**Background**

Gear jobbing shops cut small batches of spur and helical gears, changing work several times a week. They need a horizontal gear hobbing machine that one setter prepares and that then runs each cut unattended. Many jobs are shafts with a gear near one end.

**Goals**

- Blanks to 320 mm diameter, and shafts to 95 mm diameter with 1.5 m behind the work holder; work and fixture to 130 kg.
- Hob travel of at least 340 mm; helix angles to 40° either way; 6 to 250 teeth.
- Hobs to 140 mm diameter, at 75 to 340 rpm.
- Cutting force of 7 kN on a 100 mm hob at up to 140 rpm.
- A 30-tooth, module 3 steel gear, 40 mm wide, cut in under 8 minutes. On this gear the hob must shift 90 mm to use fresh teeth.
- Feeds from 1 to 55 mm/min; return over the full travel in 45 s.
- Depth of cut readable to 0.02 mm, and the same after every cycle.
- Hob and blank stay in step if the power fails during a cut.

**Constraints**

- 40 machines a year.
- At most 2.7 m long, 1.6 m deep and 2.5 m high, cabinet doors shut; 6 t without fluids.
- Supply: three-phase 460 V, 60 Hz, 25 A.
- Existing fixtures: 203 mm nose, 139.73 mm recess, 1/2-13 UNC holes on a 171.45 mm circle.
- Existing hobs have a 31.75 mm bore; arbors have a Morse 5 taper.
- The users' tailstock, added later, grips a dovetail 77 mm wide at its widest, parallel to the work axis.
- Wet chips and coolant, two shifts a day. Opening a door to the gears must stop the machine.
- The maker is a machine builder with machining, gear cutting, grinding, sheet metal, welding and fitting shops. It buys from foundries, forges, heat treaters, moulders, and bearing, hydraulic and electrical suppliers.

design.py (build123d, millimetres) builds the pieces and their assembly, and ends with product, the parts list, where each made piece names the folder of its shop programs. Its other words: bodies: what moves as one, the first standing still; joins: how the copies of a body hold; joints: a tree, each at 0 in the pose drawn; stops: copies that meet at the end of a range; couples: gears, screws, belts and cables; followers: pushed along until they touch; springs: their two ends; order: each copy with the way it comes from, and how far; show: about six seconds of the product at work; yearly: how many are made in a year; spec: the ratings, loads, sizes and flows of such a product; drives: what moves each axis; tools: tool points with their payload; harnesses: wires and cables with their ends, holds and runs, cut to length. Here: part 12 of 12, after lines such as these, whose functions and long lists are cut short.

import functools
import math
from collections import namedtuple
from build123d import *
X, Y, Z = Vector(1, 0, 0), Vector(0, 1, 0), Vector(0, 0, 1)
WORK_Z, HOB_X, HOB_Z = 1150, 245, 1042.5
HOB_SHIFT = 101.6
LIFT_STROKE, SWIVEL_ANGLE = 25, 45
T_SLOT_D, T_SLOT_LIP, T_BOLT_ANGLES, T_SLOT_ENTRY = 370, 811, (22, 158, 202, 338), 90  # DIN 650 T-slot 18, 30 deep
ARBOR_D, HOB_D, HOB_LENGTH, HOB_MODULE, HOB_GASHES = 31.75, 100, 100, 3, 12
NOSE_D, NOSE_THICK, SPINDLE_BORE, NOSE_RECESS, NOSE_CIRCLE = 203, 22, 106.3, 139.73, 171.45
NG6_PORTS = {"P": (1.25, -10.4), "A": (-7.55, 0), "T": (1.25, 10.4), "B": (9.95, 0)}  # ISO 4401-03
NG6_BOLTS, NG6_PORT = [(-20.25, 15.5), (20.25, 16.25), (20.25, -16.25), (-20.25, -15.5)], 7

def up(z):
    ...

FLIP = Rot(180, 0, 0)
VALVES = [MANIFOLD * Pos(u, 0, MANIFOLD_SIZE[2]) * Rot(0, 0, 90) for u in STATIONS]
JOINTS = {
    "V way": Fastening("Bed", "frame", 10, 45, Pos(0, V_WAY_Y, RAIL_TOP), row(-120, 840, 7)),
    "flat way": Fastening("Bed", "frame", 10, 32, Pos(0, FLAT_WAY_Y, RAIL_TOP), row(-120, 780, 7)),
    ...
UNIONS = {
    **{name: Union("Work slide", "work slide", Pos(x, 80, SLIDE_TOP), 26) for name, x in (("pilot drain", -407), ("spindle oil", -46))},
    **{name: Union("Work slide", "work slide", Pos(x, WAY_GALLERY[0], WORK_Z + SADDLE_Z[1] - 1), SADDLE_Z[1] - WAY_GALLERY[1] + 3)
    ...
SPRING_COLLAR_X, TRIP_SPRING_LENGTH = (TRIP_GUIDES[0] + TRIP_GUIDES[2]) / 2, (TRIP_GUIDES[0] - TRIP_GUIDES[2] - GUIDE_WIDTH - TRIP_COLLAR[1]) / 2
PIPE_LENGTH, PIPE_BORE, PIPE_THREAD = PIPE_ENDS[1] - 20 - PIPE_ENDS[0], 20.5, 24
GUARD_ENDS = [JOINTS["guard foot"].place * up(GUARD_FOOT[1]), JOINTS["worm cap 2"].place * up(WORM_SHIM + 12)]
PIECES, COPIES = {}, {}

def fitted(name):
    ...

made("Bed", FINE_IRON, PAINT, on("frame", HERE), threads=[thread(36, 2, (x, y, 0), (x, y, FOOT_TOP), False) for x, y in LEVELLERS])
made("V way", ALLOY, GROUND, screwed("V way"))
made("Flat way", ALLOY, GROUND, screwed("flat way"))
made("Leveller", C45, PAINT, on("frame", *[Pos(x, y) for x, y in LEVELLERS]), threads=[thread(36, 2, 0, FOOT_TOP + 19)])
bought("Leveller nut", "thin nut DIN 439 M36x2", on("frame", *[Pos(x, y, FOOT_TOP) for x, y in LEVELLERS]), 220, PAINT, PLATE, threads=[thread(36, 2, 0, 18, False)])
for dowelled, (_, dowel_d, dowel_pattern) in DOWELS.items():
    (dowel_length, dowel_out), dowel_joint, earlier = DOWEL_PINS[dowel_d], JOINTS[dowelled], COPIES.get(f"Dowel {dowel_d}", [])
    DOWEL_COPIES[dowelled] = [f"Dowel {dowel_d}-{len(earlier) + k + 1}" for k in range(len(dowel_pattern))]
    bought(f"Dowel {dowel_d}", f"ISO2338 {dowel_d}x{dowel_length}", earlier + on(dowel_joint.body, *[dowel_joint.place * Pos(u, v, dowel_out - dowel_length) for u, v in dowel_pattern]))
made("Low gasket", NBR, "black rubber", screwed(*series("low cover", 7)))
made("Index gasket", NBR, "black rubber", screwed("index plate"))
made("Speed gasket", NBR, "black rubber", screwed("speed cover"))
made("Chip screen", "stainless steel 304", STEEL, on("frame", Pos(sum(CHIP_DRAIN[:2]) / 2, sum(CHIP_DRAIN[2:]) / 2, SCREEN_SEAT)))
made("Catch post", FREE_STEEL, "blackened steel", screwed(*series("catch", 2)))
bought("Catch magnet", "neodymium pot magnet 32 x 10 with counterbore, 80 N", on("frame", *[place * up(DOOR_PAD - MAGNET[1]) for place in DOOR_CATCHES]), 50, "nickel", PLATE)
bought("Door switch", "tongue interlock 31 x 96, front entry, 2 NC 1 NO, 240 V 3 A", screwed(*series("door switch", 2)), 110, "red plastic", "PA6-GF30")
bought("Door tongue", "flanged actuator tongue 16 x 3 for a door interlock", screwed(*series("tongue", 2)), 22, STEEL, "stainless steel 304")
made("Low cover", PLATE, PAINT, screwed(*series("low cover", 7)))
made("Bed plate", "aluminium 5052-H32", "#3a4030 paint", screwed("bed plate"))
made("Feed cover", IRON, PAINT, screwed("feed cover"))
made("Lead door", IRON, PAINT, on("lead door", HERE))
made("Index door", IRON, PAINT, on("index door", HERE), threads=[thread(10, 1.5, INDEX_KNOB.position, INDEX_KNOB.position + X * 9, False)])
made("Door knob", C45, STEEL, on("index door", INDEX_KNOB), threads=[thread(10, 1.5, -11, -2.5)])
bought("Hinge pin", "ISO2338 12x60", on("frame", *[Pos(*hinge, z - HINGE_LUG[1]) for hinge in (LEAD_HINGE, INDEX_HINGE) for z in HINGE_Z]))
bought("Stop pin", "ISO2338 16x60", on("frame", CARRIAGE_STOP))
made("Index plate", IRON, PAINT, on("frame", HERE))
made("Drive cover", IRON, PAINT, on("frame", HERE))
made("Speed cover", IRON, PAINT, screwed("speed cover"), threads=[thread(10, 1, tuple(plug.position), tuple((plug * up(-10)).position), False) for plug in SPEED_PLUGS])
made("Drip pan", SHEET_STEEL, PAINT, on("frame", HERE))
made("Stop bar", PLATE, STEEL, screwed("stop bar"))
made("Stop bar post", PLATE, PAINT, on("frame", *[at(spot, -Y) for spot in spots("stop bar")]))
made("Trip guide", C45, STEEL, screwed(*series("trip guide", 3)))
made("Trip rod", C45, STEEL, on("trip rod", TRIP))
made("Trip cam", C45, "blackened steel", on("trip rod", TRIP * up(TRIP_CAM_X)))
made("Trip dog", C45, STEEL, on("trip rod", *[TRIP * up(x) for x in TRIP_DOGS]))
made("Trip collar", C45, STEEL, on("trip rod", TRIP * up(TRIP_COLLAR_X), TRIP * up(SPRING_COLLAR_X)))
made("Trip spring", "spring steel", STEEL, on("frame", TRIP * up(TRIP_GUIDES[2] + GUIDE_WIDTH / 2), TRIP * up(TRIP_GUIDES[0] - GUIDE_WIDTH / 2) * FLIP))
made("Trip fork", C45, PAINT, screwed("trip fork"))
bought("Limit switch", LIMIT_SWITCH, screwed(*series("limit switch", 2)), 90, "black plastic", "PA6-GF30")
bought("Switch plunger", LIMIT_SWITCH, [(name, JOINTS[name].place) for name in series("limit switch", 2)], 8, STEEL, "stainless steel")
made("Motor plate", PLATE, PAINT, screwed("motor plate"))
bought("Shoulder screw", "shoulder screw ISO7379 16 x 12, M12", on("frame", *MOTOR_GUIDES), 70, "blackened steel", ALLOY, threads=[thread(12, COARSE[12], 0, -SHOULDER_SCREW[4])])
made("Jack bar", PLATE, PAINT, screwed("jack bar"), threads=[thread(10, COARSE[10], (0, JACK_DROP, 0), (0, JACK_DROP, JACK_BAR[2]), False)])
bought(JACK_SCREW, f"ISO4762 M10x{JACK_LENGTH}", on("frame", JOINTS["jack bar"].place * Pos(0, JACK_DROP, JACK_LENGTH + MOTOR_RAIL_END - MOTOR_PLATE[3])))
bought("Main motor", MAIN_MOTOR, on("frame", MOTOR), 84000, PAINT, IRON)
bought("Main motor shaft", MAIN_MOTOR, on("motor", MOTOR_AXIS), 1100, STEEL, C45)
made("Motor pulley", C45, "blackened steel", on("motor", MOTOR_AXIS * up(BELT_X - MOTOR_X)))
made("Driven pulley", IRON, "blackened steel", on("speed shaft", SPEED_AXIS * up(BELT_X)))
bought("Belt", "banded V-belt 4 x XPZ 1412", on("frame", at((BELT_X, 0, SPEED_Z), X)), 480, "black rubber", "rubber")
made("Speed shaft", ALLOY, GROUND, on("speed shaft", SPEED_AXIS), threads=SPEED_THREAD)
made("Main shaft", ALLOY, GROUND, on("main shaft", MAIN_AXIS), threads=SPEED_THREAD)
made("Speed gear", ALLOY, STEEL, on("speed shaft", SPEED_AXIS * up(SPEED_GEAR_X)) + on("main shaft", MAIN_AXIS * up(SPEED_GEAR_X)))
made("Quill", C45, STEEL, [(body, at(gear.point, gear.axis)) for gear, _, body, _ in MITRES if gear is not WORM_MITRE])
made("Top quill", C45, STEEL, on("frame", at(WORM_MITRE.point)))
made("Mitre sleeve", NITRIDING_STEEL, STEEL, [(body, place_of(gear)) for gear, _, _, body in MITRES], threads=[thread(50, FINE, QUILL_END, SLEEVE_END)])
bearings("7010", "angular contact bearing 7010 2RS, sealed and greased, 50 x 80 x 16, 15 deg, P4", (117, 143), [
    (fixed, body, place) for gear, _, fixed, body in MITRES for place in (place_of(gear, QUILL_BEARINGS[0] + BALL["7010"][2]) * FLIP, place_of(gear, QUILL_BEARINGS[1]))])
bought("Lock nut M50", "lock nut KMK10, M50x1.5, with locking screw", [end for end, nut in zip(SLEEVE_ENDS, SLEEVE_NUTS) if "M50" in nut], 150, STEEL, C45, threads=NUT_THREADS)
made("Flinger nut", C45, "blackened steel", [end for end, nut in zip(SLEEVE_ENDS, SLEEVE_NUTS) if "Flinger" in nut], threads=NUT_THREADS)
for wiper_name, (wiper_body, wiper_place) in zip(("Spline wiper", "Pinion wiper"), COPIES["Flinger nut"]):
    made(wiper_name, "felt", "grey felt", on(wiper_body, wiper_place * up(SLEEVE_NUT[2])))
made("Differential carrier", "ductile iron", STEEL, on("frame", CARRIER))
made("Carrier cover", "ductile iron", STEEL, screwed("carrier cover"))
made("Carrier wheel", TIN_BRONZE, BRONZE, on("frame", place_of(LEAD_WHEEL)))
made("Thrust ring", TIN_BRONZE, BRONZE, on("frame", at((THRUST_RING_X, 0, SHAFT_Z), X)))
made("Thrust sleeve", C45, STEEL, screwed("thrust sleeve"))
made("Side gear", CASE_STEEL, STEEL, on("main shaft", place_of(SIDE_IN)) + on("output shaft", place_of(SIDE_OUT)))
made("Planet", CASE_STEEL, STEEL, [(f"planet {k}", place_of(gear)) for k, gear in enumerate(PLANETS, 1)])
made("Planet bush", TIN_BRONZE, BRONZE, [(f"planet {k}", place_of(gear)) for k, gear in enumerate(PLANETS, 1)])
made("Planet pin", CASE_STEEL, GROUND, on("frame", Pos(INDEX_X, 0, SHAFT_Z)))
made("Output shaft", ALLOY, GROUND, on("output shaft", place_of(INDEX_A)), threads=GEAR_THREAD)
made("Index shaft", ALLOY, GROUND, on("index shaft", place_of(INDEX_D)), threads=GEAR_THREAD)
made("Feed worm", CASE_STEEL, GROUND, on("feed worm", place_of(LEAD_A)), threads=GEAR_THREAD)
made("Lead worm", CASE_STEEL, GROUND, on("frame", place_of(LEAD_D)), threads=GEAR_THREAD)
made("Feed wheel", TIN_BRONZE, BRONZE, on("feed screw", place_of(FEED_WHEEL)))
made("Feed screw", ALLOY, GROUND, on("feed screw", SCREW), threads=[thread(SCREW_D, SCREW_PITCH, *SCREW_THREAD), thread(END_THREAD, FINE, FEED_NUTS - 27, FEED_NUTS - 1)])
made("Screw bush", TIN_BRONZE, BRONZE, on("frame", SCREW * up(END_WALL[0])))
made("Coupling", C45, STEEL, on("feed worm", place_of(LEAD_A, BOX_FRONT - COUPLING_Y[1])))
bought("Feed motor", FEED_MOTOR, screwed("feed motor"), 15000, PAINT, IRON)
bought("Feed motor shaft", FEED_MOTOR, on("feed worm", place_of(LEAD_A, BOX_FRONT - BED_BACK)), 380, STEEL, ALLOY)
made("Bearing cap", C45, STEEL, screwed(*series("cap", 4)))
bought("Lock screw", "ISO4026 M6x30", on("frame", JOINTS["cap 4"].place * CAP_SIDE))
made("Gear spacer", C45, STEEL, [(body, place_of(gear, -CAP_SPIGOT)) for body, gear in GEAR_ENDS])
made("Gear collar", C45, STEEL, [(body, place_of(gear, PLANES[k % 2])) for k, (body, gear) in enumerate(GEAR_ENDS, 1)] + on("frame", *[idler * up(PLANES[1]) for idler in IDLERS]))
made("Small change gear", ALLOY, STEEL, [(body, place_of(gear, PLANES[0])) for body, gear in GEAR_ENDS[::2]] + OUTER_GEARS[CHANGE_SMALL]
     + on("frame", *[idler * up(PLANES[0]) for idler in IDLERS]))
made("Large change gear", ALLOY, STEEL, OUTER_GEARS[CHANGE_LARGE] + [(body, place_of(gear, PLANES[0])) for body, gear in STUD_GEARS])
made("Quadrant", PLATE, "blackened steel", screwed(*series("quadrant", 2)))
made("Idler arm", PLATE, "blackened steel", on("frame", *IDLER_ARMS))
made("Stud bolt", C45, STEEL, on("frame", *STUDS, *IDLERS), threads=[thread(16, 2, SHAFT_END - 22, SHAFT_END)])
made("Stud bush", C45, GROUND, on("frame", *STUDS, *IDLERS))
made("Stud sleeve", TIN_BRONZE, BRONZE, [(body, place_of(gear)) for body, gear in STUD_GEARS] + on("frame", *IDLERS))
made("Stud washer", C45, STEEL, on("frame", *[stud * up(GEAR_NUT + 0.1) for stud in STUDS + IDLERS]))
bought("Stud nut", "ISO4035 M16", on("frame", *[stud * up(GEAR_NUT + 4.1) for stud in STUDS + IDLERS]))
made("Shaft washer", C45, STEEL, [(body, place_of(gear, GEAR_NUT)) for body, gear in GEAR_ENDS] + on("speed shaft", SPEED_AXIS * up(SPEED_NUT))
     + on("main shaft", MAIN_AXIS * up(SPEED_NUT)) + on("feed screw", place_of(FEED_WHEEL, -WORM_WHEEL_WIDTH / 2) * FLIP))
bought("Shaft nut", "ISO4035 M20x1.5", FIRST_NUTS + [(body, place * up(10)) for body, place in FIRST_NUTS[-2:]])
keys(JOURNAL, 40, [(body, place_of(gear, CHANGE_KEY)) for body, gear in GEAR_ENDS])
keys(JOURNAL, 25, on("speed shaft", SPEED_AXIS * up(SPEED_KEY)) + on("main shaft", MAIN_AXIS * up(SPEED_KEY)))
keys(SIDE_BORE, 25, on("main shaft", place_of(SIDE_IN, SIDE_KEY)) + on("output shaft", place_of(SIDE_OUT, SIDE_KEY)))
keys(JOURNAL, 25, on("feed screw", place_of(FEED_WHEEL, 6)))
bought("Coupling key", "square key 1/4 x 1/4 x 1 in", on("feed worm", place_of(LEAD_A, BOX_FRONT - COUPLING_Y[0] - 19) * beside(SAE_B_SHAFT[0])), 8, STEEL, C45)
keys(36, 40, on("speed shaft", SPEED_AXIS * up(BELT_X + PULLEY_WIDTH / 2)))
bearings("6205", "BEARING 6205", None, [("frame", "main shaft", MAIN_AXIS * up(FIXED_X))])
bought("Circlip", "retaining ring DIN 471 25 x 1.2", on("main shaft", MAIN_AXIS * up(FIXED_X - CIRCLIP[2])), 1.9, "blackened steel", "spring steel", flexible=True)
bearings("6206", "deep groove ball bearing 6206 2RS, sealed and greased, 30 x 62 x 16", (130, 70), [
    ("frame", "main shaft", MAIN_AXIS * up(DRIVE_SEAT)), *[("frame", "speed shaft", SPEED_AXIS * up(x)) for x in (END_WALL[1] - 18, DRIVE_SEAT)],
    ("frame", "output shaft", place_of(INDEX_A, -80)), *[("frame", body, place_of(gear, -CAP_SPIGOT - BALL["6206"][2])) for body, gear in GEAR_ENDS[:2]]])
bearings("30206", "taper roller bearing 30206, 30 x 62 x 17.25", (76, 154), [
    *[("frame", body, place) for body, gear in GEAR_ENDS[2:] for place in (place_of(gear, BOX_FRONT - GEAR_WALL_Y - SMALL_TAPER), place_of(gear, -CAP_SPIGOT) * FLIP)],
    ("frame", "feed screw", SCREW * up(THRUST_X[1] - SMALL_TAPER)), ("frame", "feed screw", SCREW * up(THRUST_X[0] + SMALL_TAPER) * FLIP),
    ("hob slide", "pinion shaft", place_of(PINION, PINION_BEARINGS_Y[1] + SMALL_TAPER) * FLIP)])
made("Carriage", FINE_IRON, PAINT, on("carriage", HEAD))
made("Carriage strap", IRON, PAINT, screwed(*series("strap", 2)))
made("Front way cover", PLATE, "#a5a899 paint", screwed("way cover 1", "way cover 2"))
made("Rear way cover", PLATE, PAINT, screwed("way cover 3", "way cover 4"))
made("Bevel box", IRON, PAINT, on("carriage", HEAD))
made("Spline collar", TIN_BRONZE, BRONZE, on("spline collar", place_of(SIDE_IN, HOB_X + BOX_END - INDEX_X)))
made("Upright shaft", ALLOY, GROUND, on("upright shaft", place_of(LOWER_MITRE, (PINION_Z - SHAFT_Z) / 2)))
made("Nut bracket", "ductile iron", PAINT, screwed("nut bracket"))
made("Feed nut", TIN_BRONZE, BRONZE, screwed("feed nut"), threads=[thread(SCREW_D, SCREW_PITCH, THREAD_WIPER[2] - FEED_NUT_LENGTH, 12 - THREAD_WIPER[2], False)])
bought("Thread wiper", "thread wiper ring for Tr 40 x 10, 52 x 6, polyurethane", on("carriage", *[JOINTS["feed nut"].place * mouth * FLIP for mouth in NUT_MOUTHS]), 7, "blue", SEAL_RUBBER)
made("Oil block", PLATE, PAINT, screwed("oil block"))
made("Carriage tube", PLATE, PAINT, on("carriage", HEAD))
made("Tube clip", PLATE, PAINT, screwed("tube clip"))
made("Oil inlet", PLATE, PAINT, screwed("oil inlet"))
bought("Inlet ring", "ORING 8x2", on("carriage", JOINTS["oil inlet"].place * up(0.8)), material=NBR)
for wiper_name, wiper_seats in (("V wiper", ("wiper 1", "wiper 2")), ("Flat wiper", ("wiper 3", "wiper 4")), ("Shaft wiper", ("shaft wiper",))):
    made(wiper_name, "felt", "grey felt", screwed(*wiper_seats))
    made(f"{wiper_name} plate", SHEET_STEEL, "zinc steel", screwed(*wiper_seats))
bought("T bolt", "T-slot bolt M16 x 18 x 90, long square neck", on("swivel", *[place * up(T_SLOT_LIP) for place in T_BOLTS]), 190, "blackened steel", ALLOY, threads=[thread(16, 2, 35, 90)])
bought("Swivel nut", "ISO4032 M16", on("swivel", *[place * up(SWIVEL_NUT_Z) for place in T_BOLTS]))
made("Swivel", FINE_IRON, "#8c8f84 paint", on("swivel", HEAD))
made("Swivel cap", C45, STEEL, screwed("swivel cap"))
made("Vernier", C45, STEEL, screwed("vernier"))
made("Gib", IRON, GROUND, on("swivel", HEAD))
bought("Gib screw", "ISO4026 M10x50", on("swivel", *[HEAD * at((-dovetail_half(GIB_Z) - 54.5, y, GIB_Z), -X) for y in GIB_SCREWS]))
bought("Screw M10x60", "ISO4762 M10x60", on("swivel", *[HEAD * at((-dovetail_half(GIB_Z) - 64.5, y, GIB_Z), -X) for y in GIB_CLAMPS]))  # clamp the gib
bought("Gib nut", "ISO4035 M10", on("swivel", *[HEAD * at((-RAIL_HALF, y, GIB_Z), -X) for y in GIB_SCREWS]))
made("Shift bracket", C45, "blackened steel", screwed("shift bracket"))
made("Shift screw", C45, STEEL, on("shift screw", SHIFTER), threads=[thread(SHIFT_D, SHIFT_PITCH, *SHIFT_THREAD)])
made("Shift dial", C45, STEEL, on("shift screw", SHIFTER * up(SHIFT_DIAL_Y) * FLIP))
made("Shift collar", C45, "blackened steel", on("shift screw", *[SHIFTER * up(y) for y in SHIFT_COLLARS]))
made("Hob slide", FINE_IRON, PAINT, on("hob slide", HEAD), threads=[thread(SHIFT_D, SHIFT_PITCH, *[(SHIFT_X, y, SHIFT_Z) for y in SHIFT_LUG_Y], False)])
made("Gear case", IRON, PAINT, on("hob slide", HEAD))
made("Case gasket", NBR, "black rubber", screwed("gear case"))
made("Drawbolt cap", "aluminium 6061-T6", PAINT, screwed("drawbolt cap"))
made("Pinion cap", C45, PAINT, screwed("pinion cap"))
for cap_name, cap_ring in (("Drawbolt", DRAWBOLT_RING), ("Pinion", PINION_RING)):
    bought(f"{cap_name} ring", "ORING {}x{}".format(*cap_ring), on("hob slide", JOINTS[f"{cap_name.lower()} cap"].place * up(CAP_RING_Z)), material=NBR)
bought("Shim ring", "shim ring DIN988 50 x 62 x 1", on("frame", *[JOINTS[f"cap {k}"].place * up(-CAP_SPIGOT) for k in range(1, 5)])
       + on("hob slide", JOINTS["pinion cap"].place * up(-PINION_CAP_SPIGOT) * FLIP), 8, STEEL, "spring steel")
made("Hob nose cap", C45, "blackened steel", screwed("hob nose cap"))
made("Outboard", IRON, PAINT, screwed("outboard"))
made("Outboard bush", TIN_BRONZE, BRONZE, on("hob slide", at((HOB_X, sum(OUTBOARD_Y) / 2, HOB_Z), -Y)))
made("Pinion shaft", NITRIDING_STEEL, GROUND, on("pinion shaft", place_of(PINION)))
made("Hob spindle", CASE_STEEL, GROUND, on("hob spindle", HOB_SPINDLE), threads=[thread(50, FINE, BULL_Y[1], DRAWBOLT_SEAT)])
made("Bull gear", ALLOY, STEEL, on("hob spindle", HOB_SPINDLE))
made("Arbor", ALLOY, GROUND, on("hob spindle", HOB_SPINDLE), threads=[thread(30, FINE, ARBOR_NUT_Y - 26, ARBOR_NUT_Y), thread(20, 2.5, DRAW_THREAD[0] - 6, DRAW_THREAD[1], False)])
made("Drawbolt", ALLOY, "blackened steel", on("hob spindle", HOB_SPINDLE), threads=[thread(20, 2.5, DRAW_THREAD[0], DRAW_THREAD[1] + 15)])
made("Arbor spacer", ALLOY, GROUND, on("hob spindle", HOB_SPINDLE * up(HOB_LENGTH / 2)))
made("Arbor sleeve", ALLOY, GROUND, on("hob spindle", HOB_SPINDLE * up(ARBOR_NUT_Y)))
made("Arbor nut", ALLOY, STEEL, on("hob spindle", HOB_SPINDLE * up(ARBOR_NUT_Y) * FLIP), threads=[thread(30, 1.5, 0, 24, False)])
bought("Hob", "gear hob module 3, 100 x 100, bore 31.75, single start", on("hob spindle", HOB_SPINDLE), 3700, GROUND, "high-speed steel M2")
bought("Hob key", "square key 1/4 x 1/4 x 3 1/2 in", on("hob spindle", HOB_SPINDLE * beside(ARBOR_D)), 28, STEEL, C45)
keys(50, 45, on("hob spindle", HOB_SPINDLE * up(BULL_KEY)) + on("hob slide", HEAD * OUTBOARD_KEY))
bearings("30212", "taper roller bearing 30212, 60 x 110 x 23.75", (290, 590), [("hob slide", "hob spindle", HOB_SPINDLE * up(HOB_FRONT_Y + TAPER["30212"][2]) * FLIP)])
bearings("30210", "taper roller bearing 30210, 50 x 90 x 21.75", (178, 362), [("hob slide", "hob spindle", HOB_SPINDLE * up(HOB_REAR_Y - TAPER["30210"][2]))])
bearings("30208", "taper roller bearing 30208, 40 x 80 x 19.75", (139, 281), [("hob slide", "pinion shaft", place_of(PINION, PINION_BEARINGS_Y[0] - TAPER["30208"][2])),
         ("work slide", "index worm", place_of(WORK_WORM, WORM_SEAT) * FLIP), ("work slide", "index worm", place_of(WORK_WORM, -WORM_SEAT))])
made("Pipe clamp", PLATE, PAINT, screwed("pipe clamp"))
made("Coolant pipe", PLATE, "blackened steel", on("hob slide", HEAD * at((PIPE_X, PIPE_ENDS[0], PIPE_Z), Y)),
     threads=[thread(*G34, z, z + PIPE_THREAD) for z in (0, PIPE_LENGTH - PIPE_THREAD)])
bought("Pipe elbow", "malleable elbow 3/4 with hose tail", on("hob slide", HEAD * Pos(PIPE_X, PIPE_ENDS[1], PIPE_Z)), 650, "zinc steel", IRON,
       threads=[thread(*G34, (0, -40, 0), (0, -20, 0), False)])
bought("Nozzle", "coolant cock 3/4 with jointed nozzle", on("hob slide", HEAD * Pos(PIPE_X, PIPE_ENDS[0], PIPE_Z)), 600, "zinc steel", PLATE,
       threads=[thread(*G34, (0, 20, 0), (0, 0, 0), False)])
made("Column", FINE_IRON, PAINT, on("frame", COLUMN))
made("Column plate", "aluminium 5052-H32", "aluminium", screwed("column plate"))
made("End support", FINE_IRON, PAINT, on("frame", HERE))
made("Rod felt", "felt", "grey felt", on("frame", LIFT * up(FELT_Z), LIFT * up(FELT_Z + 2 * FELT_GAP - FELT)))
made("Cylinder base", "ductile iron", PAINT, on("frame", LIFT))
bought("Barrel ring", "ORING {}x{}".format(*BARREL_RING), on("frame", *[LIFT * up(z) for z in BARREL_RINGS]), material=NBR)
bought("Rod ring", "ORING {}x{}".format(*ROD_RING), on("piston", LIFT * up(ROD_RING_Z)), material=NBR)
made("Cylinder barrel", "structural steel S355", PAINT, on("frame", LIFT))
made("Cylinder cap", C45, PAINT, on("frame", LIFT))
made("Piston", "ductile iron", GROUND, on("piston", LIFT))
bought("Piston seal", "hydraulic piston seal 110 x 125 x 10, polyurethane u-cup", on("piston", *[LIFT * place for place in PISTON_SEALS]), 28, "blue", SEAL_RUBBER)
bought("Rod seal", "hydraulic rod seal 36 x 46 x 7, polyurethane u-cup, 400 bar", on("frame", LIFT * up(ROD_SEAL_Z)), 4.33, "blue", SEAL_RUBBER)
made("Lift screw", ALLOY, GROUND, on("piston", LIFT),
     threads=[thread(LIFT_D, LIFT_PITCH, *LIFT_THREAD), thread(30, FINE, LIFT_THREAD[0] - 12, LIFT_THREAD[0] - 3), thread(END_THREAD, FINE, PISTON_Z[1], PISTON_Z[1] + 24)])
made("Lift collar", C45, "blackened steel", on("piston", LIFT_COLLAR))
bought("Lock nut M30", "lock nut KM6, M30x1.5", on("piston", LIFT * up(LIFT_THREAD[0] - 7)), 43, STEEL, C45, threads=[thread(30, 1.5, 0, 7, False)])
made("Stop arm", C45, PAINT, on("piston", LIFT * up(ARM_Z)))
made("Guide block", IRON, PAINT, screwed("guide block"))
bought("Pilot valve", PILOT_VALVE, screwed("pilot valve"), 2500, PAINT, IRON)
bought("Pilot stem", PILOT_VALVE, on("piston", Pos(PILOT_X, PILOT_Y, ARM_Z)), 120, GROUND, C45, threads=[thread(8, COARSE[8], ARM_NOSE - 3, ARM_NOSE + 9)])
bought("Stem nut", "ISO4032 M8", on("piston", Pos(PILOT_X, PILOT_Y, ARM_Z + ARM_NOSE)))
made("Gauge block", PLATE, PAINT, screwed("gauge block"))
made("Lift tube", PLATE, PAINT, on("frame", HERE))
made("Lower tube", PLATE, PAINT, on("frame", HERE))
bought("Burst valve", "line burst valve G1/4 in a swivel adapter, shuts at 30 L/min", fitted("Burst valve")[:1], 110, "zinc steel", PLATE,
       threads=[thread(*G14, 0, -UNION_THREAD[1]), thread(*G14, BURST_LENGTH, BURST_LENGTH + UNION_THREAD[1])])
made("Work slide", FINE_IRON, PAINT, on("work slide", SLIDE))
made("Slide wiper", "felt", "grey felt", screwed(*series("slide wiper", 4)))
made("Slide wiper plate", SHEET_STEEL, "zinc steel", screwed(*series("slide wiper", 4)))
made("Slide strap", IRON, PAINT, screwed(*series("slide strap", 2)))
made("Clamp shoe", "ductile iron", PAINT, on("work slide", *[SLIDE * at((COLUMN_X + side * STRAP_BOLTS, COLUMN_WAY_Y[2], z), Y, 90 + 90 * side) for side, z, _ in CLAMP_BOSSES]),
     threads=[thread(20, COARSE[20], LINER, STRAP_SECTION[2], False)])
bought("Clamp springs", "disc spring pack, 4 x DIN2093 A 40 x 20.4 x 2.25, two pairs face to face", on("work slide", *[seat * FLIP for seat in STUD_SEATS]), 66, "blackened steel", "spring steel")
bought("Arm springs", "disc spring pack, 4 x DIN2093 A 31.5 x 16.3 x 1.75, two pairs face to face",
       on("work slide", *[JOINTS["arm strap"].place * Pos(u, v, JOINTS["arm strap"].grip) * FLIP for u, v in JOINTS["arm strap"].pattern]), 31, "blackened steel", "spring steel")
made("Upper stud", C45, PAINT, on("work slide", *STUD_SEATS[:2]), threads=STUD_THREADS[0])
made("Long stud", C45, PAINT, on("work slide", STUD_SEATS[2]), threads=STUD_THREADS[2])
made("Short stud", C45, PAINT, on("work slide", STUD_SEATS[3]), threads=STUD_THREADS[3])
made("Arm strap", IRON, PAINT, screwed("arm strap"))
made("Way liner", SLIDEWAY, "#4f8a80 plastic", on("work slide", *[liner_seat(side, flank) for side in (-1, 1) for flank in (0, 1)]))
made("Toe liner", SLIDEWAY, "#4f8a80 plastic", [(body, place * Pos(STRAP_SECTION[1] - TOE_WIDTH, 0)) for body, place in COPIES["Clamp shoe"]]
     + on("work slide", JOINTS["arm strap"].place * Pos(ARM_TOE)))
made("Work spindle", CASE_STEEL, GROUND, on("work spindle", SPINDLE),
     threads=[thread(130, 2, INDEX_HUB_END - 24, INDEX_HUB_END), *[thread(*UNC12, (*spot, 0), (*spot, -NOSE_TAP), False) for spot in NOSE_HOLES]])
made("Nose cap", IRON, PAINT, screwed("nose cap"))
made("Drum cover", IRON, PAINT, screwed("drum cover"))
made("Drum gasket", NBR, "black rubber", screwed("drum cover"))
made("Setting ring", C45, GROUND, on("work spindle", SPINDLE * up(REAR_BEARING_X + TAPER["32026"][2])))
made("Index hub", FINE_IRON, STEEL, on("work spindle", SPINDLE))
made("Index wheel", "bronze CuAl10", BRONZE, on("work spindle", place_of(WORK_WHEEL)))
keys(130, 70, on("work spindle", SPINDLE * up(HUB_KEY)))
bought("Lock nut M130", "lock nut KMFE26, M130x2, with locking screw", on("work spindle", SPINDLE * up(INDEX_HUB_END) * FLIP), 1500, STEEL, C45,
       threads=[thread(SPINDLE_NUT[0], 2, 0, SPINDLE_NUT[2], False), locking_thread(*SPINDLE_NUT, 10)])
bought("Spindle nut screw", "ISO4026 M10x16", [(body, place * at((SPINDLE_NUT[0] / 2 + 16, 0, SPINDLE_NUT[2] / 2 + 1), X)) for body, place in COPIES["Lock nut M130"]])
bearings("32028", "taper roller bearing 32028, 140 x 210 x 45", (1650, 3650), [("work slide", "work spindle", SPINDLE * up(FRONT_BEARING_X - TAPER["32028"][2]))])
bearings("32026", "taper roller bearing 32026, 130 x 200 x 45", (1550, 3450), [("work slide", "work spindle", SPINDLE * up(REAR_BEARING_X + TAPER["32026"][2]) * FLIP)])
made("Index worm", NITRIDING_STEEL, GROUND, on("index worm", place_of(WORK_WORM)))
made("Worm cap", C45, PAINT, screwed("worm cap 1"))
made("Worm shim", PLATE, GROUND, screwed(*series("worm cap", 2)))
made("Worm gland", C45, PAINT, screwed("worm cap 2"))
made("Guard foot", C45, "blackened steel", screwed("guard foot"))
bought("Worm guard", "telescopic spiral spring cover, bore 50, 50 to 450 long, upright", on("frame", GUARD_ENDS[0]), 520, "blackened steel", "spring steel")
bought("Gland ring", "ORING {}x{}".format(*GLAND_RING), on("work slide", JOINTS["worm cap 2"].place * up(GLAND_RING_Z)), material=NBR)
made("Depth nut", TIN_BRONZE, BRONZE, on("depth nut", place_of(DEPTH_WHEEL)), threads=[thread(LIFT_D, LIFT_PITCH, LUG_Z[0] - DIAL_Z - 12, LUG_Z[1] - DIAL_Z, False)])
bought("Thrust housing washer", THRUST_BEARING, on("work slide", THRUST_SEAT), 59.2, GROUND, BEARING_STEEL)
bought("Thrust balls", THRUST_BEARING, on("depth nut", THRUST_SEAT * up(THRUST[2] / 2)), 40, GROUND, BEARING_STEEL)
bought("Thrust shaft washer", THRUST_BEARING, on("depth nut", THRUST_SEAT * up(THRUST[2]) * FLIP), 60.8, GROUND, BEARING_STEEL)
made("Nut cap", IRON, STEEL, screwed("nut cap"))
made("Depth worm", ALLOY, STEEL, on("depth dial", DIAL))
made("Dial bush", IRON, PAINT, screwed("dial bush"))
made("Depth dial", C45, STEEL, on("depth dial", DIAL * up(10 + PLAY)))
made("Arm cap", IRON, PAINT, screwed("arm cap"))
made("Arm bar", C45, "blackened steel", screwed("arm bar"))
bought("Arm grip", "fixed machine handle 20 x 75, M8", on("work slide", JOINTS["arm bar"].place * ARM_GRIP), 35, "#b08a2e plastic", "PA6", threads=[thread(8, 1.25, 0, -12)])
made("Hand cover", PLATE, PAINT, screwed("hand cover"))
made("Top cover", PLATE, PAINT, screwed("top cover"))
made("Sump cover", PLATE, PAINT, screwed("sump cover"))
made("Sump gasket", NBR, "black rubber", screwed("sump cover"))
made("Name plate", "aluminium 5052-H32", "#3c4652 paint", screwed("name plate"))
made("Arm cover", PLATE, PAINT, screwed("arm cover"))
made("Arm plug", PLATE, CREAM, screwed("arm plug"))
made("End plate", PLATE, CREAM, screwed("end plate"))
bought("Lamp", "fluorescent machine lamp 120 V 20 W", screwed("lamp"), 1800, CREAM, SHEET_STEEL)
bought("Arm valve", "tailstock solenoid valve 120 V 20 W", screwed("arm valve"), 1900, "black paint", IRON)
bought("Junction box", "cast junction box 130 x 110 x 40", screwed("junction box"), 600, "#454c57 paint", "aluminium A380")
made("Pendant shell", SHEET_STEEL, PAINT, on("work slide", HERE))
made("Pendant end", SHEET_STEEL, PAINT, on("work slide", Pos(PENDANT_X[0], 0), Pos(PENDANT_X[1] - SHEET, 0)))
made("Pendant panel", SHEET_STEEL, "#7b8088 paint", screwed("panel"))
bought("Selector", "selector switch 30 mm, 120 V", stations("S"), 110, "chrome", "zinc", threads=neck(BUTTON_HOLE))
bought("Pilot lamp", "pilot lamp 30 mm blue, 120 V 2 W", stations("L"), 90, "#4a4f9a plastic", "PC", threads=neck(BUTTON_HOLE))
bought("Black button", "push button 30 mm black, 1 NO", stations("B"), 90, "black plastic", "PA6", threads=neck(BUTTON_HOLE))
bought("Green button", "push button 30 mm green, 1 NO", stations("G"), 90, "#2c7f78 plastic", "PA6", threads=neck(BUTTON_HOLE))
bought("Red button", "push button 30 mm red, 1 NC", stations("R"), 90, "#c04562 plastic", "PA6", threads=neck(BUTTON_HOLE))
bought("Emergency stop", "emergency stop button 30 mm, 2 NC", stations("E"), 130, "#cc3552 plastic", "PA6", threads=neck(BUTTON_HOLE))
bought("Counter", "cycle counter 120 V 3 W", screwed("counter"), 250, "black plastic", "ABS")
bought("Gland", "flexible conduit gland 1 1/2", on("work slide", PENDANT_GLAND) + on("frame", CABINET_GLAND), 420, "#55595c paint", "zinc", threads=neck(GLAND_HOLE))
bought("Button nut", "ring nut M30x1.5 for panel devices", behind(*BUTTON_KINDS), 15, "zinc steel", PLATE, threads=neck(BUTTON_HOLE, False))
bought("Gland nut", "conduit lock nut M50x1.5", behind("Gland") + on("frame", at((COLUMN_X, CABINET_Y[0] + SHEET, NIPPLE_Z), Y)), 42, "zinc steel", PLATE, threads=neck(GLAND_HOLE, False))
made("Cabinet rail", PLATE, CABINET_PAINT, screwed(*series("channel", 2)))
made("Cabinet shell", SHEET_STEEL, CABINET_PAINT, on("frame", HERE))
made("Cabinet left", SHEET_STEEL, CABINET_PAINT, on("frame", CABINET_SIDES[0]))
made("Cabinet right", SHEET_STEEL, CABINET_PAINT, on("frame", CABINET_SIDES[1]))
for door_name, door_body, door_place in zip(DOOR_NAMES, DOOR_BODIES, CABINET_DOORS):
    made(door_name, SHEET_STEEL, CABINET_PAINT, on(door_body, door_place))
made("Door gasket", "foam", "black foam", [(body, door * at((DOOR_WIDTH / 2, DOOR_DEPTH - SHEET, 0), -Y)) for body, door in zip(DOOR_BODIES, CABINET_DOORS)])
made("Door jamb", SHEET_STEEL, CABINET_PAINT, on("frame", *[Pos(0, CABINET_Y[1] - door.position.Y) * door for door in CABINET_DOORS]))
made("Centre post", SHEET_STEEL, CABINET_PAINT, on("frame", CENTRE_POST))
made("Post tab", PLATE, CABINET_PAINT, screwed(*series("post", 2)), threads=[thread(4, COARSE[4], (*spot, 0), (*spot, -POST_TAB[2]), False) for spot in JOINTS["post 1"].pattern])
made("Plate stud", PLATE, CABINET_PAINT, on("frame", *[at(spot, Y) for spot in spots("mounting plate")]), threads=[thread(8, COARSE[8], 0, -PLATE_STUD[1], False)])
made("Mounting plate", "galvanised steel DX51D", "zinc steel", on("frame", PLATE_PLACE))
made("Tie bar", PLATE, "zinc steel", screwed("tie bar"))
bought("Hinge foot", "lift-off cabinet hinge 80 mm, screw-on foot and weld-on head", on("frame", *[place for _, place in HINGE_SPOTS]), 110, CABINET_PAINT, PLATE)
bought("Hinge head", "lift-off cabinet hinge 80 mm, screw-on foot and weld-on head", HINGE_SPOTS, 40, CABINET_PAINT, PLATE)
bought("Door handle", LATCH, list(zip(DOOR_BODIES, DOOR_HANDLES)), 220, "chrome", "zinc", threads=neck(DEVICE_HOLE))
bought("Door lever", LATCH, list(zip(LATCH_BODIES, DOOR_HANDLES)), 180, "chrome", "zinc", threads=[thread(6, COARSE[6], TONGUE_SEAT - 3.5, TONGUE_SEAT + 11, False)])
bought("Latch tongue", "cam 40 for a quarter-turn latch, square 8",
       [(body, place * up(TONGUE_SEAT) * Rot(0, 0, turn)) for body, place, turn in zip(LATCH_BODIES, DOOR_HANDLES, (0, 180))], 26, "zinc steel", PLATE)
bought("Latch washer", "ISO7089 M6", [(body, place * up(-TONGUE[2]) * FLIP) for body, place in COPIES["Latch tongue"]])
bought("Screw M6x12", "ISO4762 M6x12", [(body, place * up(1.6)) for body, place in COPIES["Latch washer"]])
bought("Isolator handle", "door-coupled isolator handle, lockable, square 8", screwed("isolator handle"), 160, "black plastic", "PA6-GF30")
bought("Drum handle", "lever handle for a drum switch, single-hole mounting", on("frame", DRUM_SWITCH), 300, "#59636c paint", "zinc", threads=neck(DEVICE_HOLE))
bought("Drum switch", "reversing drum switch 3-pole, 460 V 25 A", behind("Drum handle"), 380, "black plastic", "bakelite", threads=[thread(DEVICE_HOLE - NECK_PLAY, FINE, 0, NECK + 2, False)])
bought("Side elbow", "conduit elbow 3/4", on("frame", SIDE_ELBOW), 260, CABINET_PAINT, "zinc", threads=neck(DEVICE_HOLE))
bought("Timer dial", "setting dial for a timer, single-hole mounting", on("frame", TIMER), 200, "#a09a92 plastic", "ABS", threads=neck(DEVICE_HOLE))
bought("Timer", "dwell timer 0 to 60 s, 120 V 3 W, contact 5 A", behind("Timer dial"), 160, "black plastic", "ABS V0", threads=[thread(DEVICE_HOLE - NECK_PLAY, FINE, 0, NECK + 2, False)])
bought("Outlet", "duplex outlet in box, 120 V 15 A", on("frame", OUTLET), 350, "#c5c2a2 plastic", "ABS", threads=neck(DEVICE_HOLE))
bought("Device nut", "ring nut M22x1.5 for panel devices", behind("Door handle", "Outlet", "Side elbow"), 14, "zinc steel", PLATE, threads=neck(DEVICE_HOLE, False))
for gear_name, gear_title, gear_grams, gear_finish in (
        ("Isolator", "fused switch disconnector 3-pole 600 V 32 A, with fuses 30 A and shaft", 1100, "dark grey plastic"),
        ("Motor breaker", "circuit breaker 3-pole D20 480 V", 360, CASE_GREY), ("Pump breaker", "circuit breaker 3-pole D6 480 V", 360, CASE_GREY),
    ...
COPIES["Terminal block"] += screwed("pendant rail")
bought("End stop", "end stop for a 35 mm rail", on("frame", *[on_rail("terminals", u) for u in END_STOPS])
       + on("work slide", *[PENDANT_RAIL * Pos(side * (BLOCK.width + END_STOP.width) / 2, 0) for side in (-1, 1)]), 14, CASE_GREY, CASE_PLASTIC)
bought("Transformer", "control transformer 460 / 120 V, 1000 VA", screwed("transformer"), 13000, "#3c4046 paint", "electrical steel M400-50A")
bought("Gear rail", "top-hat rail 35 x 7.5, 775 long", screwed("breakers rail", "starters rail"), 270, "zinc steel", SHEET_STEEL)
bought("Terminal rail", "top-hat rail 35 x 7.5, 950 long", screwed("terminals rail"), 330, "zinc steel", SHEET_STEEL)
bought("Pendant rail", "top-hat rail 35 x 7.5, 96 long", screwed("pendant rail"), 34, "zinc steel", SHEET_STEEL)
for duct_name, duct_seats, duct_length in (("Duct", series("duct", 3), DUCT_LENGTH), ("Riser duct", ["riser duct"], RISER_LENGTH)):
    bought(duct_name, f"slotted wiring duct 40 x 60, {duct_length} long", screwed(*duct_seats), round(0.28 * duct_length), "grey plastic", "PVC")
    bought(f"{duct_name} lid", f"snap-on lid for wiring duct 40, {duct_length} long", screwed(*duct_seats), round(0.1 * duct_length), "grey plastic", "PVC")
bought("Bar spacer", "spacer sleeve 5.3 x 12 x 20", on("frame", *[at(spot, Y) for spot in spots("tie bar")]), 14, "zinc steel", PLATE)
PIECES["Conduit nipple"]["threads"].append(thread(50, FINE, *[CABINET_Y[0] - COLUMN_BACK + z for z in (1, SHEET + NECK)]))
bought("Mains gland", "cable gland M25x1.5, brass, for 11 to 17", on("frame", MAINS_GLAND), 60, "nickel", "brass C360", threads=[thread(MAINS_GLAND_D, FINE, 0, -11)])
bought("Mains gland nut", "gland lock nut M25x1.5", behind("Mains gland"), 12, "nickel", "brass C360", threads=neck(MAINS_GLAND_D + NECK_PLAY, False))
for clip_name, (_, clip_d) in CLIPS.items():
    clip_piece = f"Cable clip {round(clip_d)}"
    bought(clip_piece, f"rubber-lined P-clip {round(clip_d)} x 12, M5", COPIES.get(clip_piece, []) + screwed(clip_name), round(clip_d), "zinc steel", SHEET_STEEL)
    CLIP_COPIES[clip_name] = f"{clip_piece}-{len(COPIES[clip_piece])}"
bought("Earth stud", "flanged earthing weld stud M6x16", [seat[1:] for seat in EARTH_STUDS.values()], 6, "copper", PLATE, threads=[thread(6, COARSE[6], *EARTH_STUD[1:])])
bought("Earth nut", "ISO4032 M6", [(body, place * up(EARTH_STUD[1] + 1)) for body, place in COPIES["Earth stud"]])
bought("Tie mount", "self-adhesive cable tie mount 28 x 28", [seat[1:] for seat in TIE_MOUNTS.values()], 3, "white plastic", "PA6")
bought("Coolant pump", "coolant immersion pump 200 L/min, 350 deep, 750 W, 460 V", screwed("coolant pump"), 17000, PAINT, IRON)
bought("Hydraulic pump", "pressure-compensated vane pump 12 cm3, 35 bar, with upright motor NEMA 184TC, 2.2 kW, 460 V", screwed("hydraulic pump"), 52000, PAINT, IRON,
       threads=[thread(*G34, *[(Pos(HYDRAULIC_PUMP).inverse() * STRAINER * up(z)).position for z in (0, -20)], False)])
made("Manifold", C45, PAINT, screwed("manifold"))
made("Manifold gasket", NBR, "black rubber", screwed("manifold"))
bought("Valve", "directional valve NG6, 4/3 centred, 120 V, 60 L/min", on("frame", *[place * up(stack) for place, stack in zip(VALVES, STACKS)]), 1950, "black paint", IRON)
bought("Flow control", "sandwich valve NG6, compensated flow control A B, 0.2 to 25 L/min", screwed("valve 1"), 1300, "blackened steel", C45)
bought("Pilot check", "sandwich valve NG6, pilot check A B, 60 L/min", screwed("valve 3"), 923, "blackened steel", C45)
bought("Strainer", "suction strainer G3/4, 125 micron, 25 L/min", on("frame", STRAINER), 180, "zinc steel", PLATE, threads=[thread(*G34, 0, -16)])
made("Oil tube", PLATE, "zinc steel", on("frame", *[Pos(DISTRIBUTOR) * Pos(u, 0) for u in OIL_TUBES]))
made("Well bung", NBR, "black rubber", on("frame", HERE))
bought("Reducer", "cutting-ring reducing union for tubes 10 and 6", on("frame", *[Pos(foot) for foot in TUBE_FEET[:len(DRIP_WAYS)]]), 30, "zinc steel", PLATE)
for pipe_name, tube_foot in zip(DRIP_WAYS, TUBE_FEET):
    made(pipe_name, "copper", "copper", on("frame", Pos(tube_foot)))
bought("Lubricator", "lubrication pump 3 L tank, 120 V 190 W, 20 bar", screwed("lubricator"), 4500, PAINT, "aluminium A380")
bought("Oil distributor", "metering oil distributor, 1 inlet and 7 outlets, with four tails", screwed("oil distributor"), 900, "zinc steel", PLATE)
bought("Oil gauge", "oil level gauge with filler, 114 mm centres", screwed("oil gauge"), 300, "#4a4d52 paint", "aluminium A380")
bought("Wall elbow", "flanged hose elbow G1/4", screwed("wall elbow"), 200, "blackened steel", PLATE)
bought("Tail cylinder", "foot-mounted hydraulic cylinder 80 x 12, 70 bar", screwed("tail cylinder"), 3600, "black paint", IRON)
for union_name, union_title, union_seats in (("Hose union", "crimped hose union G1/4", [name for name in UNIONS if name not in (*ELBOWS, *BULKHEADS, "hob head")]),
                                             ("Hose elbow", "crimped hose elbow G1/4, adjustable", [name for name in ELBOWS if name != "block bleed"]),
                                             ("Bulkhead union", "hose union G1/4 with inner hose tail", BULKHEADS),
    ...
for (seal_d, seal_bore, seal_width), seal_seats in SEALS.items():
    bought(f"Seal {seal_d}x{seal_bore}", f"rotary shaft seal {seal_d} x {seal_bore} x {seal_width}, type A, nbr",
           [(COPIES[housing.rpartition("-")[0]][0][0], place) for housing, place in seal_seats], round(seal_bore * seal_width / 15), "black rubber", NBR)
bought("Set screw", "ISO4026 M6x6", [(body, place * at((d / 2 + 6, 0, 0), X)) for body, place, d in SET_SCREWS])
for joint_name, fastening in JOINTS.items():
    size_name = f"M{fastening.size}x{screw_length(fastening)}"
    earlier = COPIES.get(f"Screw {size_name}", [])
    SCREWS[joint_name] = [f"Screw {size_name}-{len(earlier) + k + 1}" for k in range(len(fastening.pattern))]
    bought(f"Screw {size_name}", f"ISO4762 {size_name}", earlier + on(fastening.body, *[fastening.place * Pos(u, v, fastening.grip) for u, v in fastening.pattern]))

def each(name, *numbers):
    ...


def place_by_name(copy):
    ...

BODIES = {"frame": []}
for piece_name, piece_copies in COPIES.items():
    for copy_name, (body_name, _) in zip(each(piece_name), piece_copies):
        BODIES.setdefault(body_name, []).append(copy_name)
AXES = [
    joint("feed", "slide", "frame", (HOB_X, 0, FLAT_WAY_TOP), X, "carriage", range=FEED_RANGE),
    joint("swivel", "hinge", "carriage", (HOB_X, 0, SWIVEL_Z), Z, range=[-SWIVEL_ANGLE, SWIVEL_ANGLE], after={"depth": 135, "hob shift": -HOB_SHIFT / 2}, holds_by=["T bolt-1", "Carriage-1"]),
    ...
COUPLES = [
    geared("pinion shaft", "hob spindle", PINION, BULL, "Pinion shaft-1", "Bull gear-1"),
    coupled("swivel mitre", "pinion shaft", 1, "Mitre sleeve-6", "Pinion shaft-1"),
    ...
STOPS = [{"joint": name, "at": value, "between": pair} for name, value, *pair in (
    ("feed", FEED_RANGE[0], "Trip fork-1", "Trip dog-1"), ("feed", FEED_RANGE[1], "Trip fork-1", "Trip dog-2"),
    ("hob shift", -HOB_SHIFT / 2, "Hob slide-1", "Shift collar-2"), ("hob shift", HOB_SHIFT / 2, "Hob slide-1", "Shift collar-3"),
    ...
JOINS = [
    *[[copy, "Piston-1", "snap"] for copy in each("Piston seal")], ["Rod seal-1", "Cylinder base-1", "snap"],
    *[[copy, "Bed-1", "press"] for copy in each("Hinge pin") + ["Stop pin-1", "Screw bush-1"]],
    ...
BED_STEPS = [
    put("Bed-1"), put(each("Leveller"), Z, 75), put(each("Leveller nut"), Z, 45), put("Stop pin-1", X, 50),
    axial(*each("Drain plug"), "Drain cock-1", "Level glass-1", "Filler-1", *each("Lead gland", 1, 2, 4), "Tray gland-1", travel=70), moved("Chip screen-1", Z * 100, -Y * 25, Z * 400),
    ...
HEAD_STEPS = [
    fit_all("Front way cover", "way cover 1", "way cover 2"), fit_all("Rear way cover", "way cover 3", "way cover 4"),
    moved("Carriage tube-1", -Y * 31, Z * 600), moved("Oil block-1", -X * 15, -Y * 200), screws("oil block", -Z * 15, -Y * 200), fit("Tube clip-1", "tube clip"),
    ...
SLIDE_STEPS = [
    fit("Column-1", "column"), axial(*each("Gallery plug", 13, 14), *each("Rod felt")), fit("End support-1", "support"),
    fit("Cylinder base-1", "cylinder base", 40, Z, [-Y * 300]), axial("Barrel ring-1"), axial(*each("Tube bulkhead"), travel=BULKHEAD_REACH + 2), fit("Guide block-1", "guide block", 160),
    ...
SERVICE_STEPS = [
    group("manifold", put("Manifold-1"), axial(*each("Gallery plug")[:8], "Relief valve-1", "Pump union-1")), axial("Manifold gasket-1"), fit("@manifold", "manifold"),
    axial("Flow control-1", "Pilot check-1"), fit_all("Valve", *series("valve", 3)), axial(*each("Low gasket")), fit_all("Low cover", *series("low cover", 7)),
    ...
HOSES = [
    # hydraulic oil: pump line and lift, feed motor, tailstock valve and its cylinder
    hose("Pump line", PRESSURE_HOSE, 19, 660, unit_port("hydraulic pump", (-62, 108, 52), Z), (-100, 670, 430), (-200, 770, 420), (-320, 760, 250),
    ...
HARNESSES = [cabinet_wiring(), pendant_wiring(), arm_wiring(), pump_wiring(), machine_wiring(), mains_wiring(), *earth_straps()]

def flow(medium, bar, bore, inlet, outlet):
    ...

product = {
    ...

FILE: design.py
    "pieces": PIECES,
    "bodies": BODIES,
    "joins": JOINS,
    "joints": AXES,
    "couples": COUPLES,
    "stops": STOPS,
    "springs": [*[{"copy": copy, "from": ["frame", list(place.position)], "to": ["trip rod", list((place * up(TRIP_SPRING_LENGTH)).position)]}
                  for copy, (_, place) in zip(each("Trip spring"), COPIES["Trip spring"])],
                {"copy": "Worm guard-1", "from": ["frame", list(GUARD_ENDS[0].position)], "to": ["work slide", list(GUARD_ENDS[1].position)]}],
    "followers": [{"joint": f"limit switch {k}", "between": [f"Switch plunger-{k}", "Trip cam-1"], "toward": -1} for k in (1, 2)],
    "drives": [
        # 41 N m of the motor through belt 2.82, speed gears 1 and bull gear 4, at 0.88
        {"joint": "hob spindle", "by": ["Main motor-1", "Main motor shaft-1"], "rated": 400, "peak": 800, "speed": 932},
        # 4 N m at 35 bar, and at most the slip clutch's 4.6, through the worm 40 at 0.6 and the screw Tr 40 x 10 at 0.42; rapid at 2500 rpm on 21 l/min, straight through the gearbox;
        # cutting feeds of 0.76 to 66 mm/min at 27 to 2380 rpm, through its 9 to 1
        {"joint": "feed", "by": ["Feed motor-1", "Feed motor shaft-1"], "rated": 25000, "peak": 29000, "speed": 10},
        # 35 bar on the ring of bore 125 and rod 36, from 21 l/min
        {"joint": "lift", "by": ["Cylinder barrel-1", "Piston-1"], "rated": 35000, "peak": 39000, "speed": 25},
    ],
    "tools": [{"on": "Hob-1", "at": [HOB_X, 0, HOB_Z], "payload_kg": 20}, {"on": "Work spindle-1", "at": [0, 0, WORK_Z], "payload_kg": 150}],
    # Supply: three-phase 460 V, 60 Hz, 21 A through the cabinet's floor to the fused isolator; 120 V for the controls from a transformer of 1000 VA behind it.
    # Each motor has its breaker, contactor and overload relay. The side conduit feeds the hydraulic pump, 4.2 A.
    # Down the column and through the bed: main motor 13 A (by the drum switch), coolant pump 1.7 A; at 120 V the lubricator, three valves, the feed gearbox's solenoid, two limit and two door switches.
    # Through the pendant's conduit, at 120 V: buttons, selectors, emergency stop, pilot lamps, counter, work lamp and tailstock valve.
    "harnesses": [harness.entry for harness in HARNESSES] + HOSES,
    "order": sum(BED_STEPS + HEAD_STEPS + SLIDE_STEPS + SERVICE_STEPS, []),
    "show": [{"move": {"lift": LIFT_STROKE, "depth": 100, "feed": 200}, "seconds": 1}, {"move": {"swivel": 18, "hob shift": -HOB_SHIFT / 2}, "seconds": 0.8},
             {"move": {"swivel": 0, "lift": 0, "depth": 0}, "seconds": 1}, {"move": {"hob spindle": 2880, "feed": -120}, "seconds": 3.6, "steady": True}],
    "spec": {
        "size": [None, None, 2286], "volts": 460, "watts": 10700,
        "grams": 5440000,
        "mates": [["Hob spindle-1", "MT5 socket"], ["Arbor-1", "MT5 shank"], ["Arbor-1", "keyed shaft 1 1/4 in"], ["Work spindle-1", f"PCD {NOSE_CIRCLE}"],
                  ["Carriage-1", "T-slot 18", [HOB_X - T_SLOT_D / 2, 0, T_SLOT_LIP], list(Y)], ["Manifold-1", "NG6 subplate"],
                  ["Bed-1", "SAE B mount", list(JOINTS["feed motor"].place.position), list(Y)]],
        "flows": [flow("mineral oil", 35, NG6_PORT - 1, fitted("Pump union")[0][1], VALVES[1] * Pos(NG6_PORTS["P"])),
                  *[flow("mineral oil", 35, NG6_PORT - 1, VALVES[station] * Pos(NG6_PORTS[name]), UNIONS[union].place)
                    for station, name, union in ((0, "A", "feed 1"), (0, "B", "feed 2"), (2, "A", "lift 1"), (2, "B", "lift 2"))],
                  flow("mineral oil", 1.5, 19, place_by_name("Coolant pipe-1") * up(PIPE_LENGTH), place_by_name("Coolant pipe-1") * FLIP)],
        "work": [{"drive": "feed", "by": "motor", "out": "feed", "travel": 381, "newtons": 8000, "rated": 25000},
                 {"drive": "lift", "by": "fluid", "out": "lift", "travel": LIFT_STROKE, "newtons": 12000, "rated": 35000}],
        "loads": [{"on": "Hob-1", "newtons": 8000, "way": [-1, 0, 0], "at": [HOB_X, 0, HOB_Z + HOB_D / 2]},
                  {"on": "Work spindle-1", "newtons": 4000, "way": [0, 0, 1], "at": [0, 0, WORK_Z]}, {"in": "Cylinder barrel-1", "bar": 35}],
    },
}
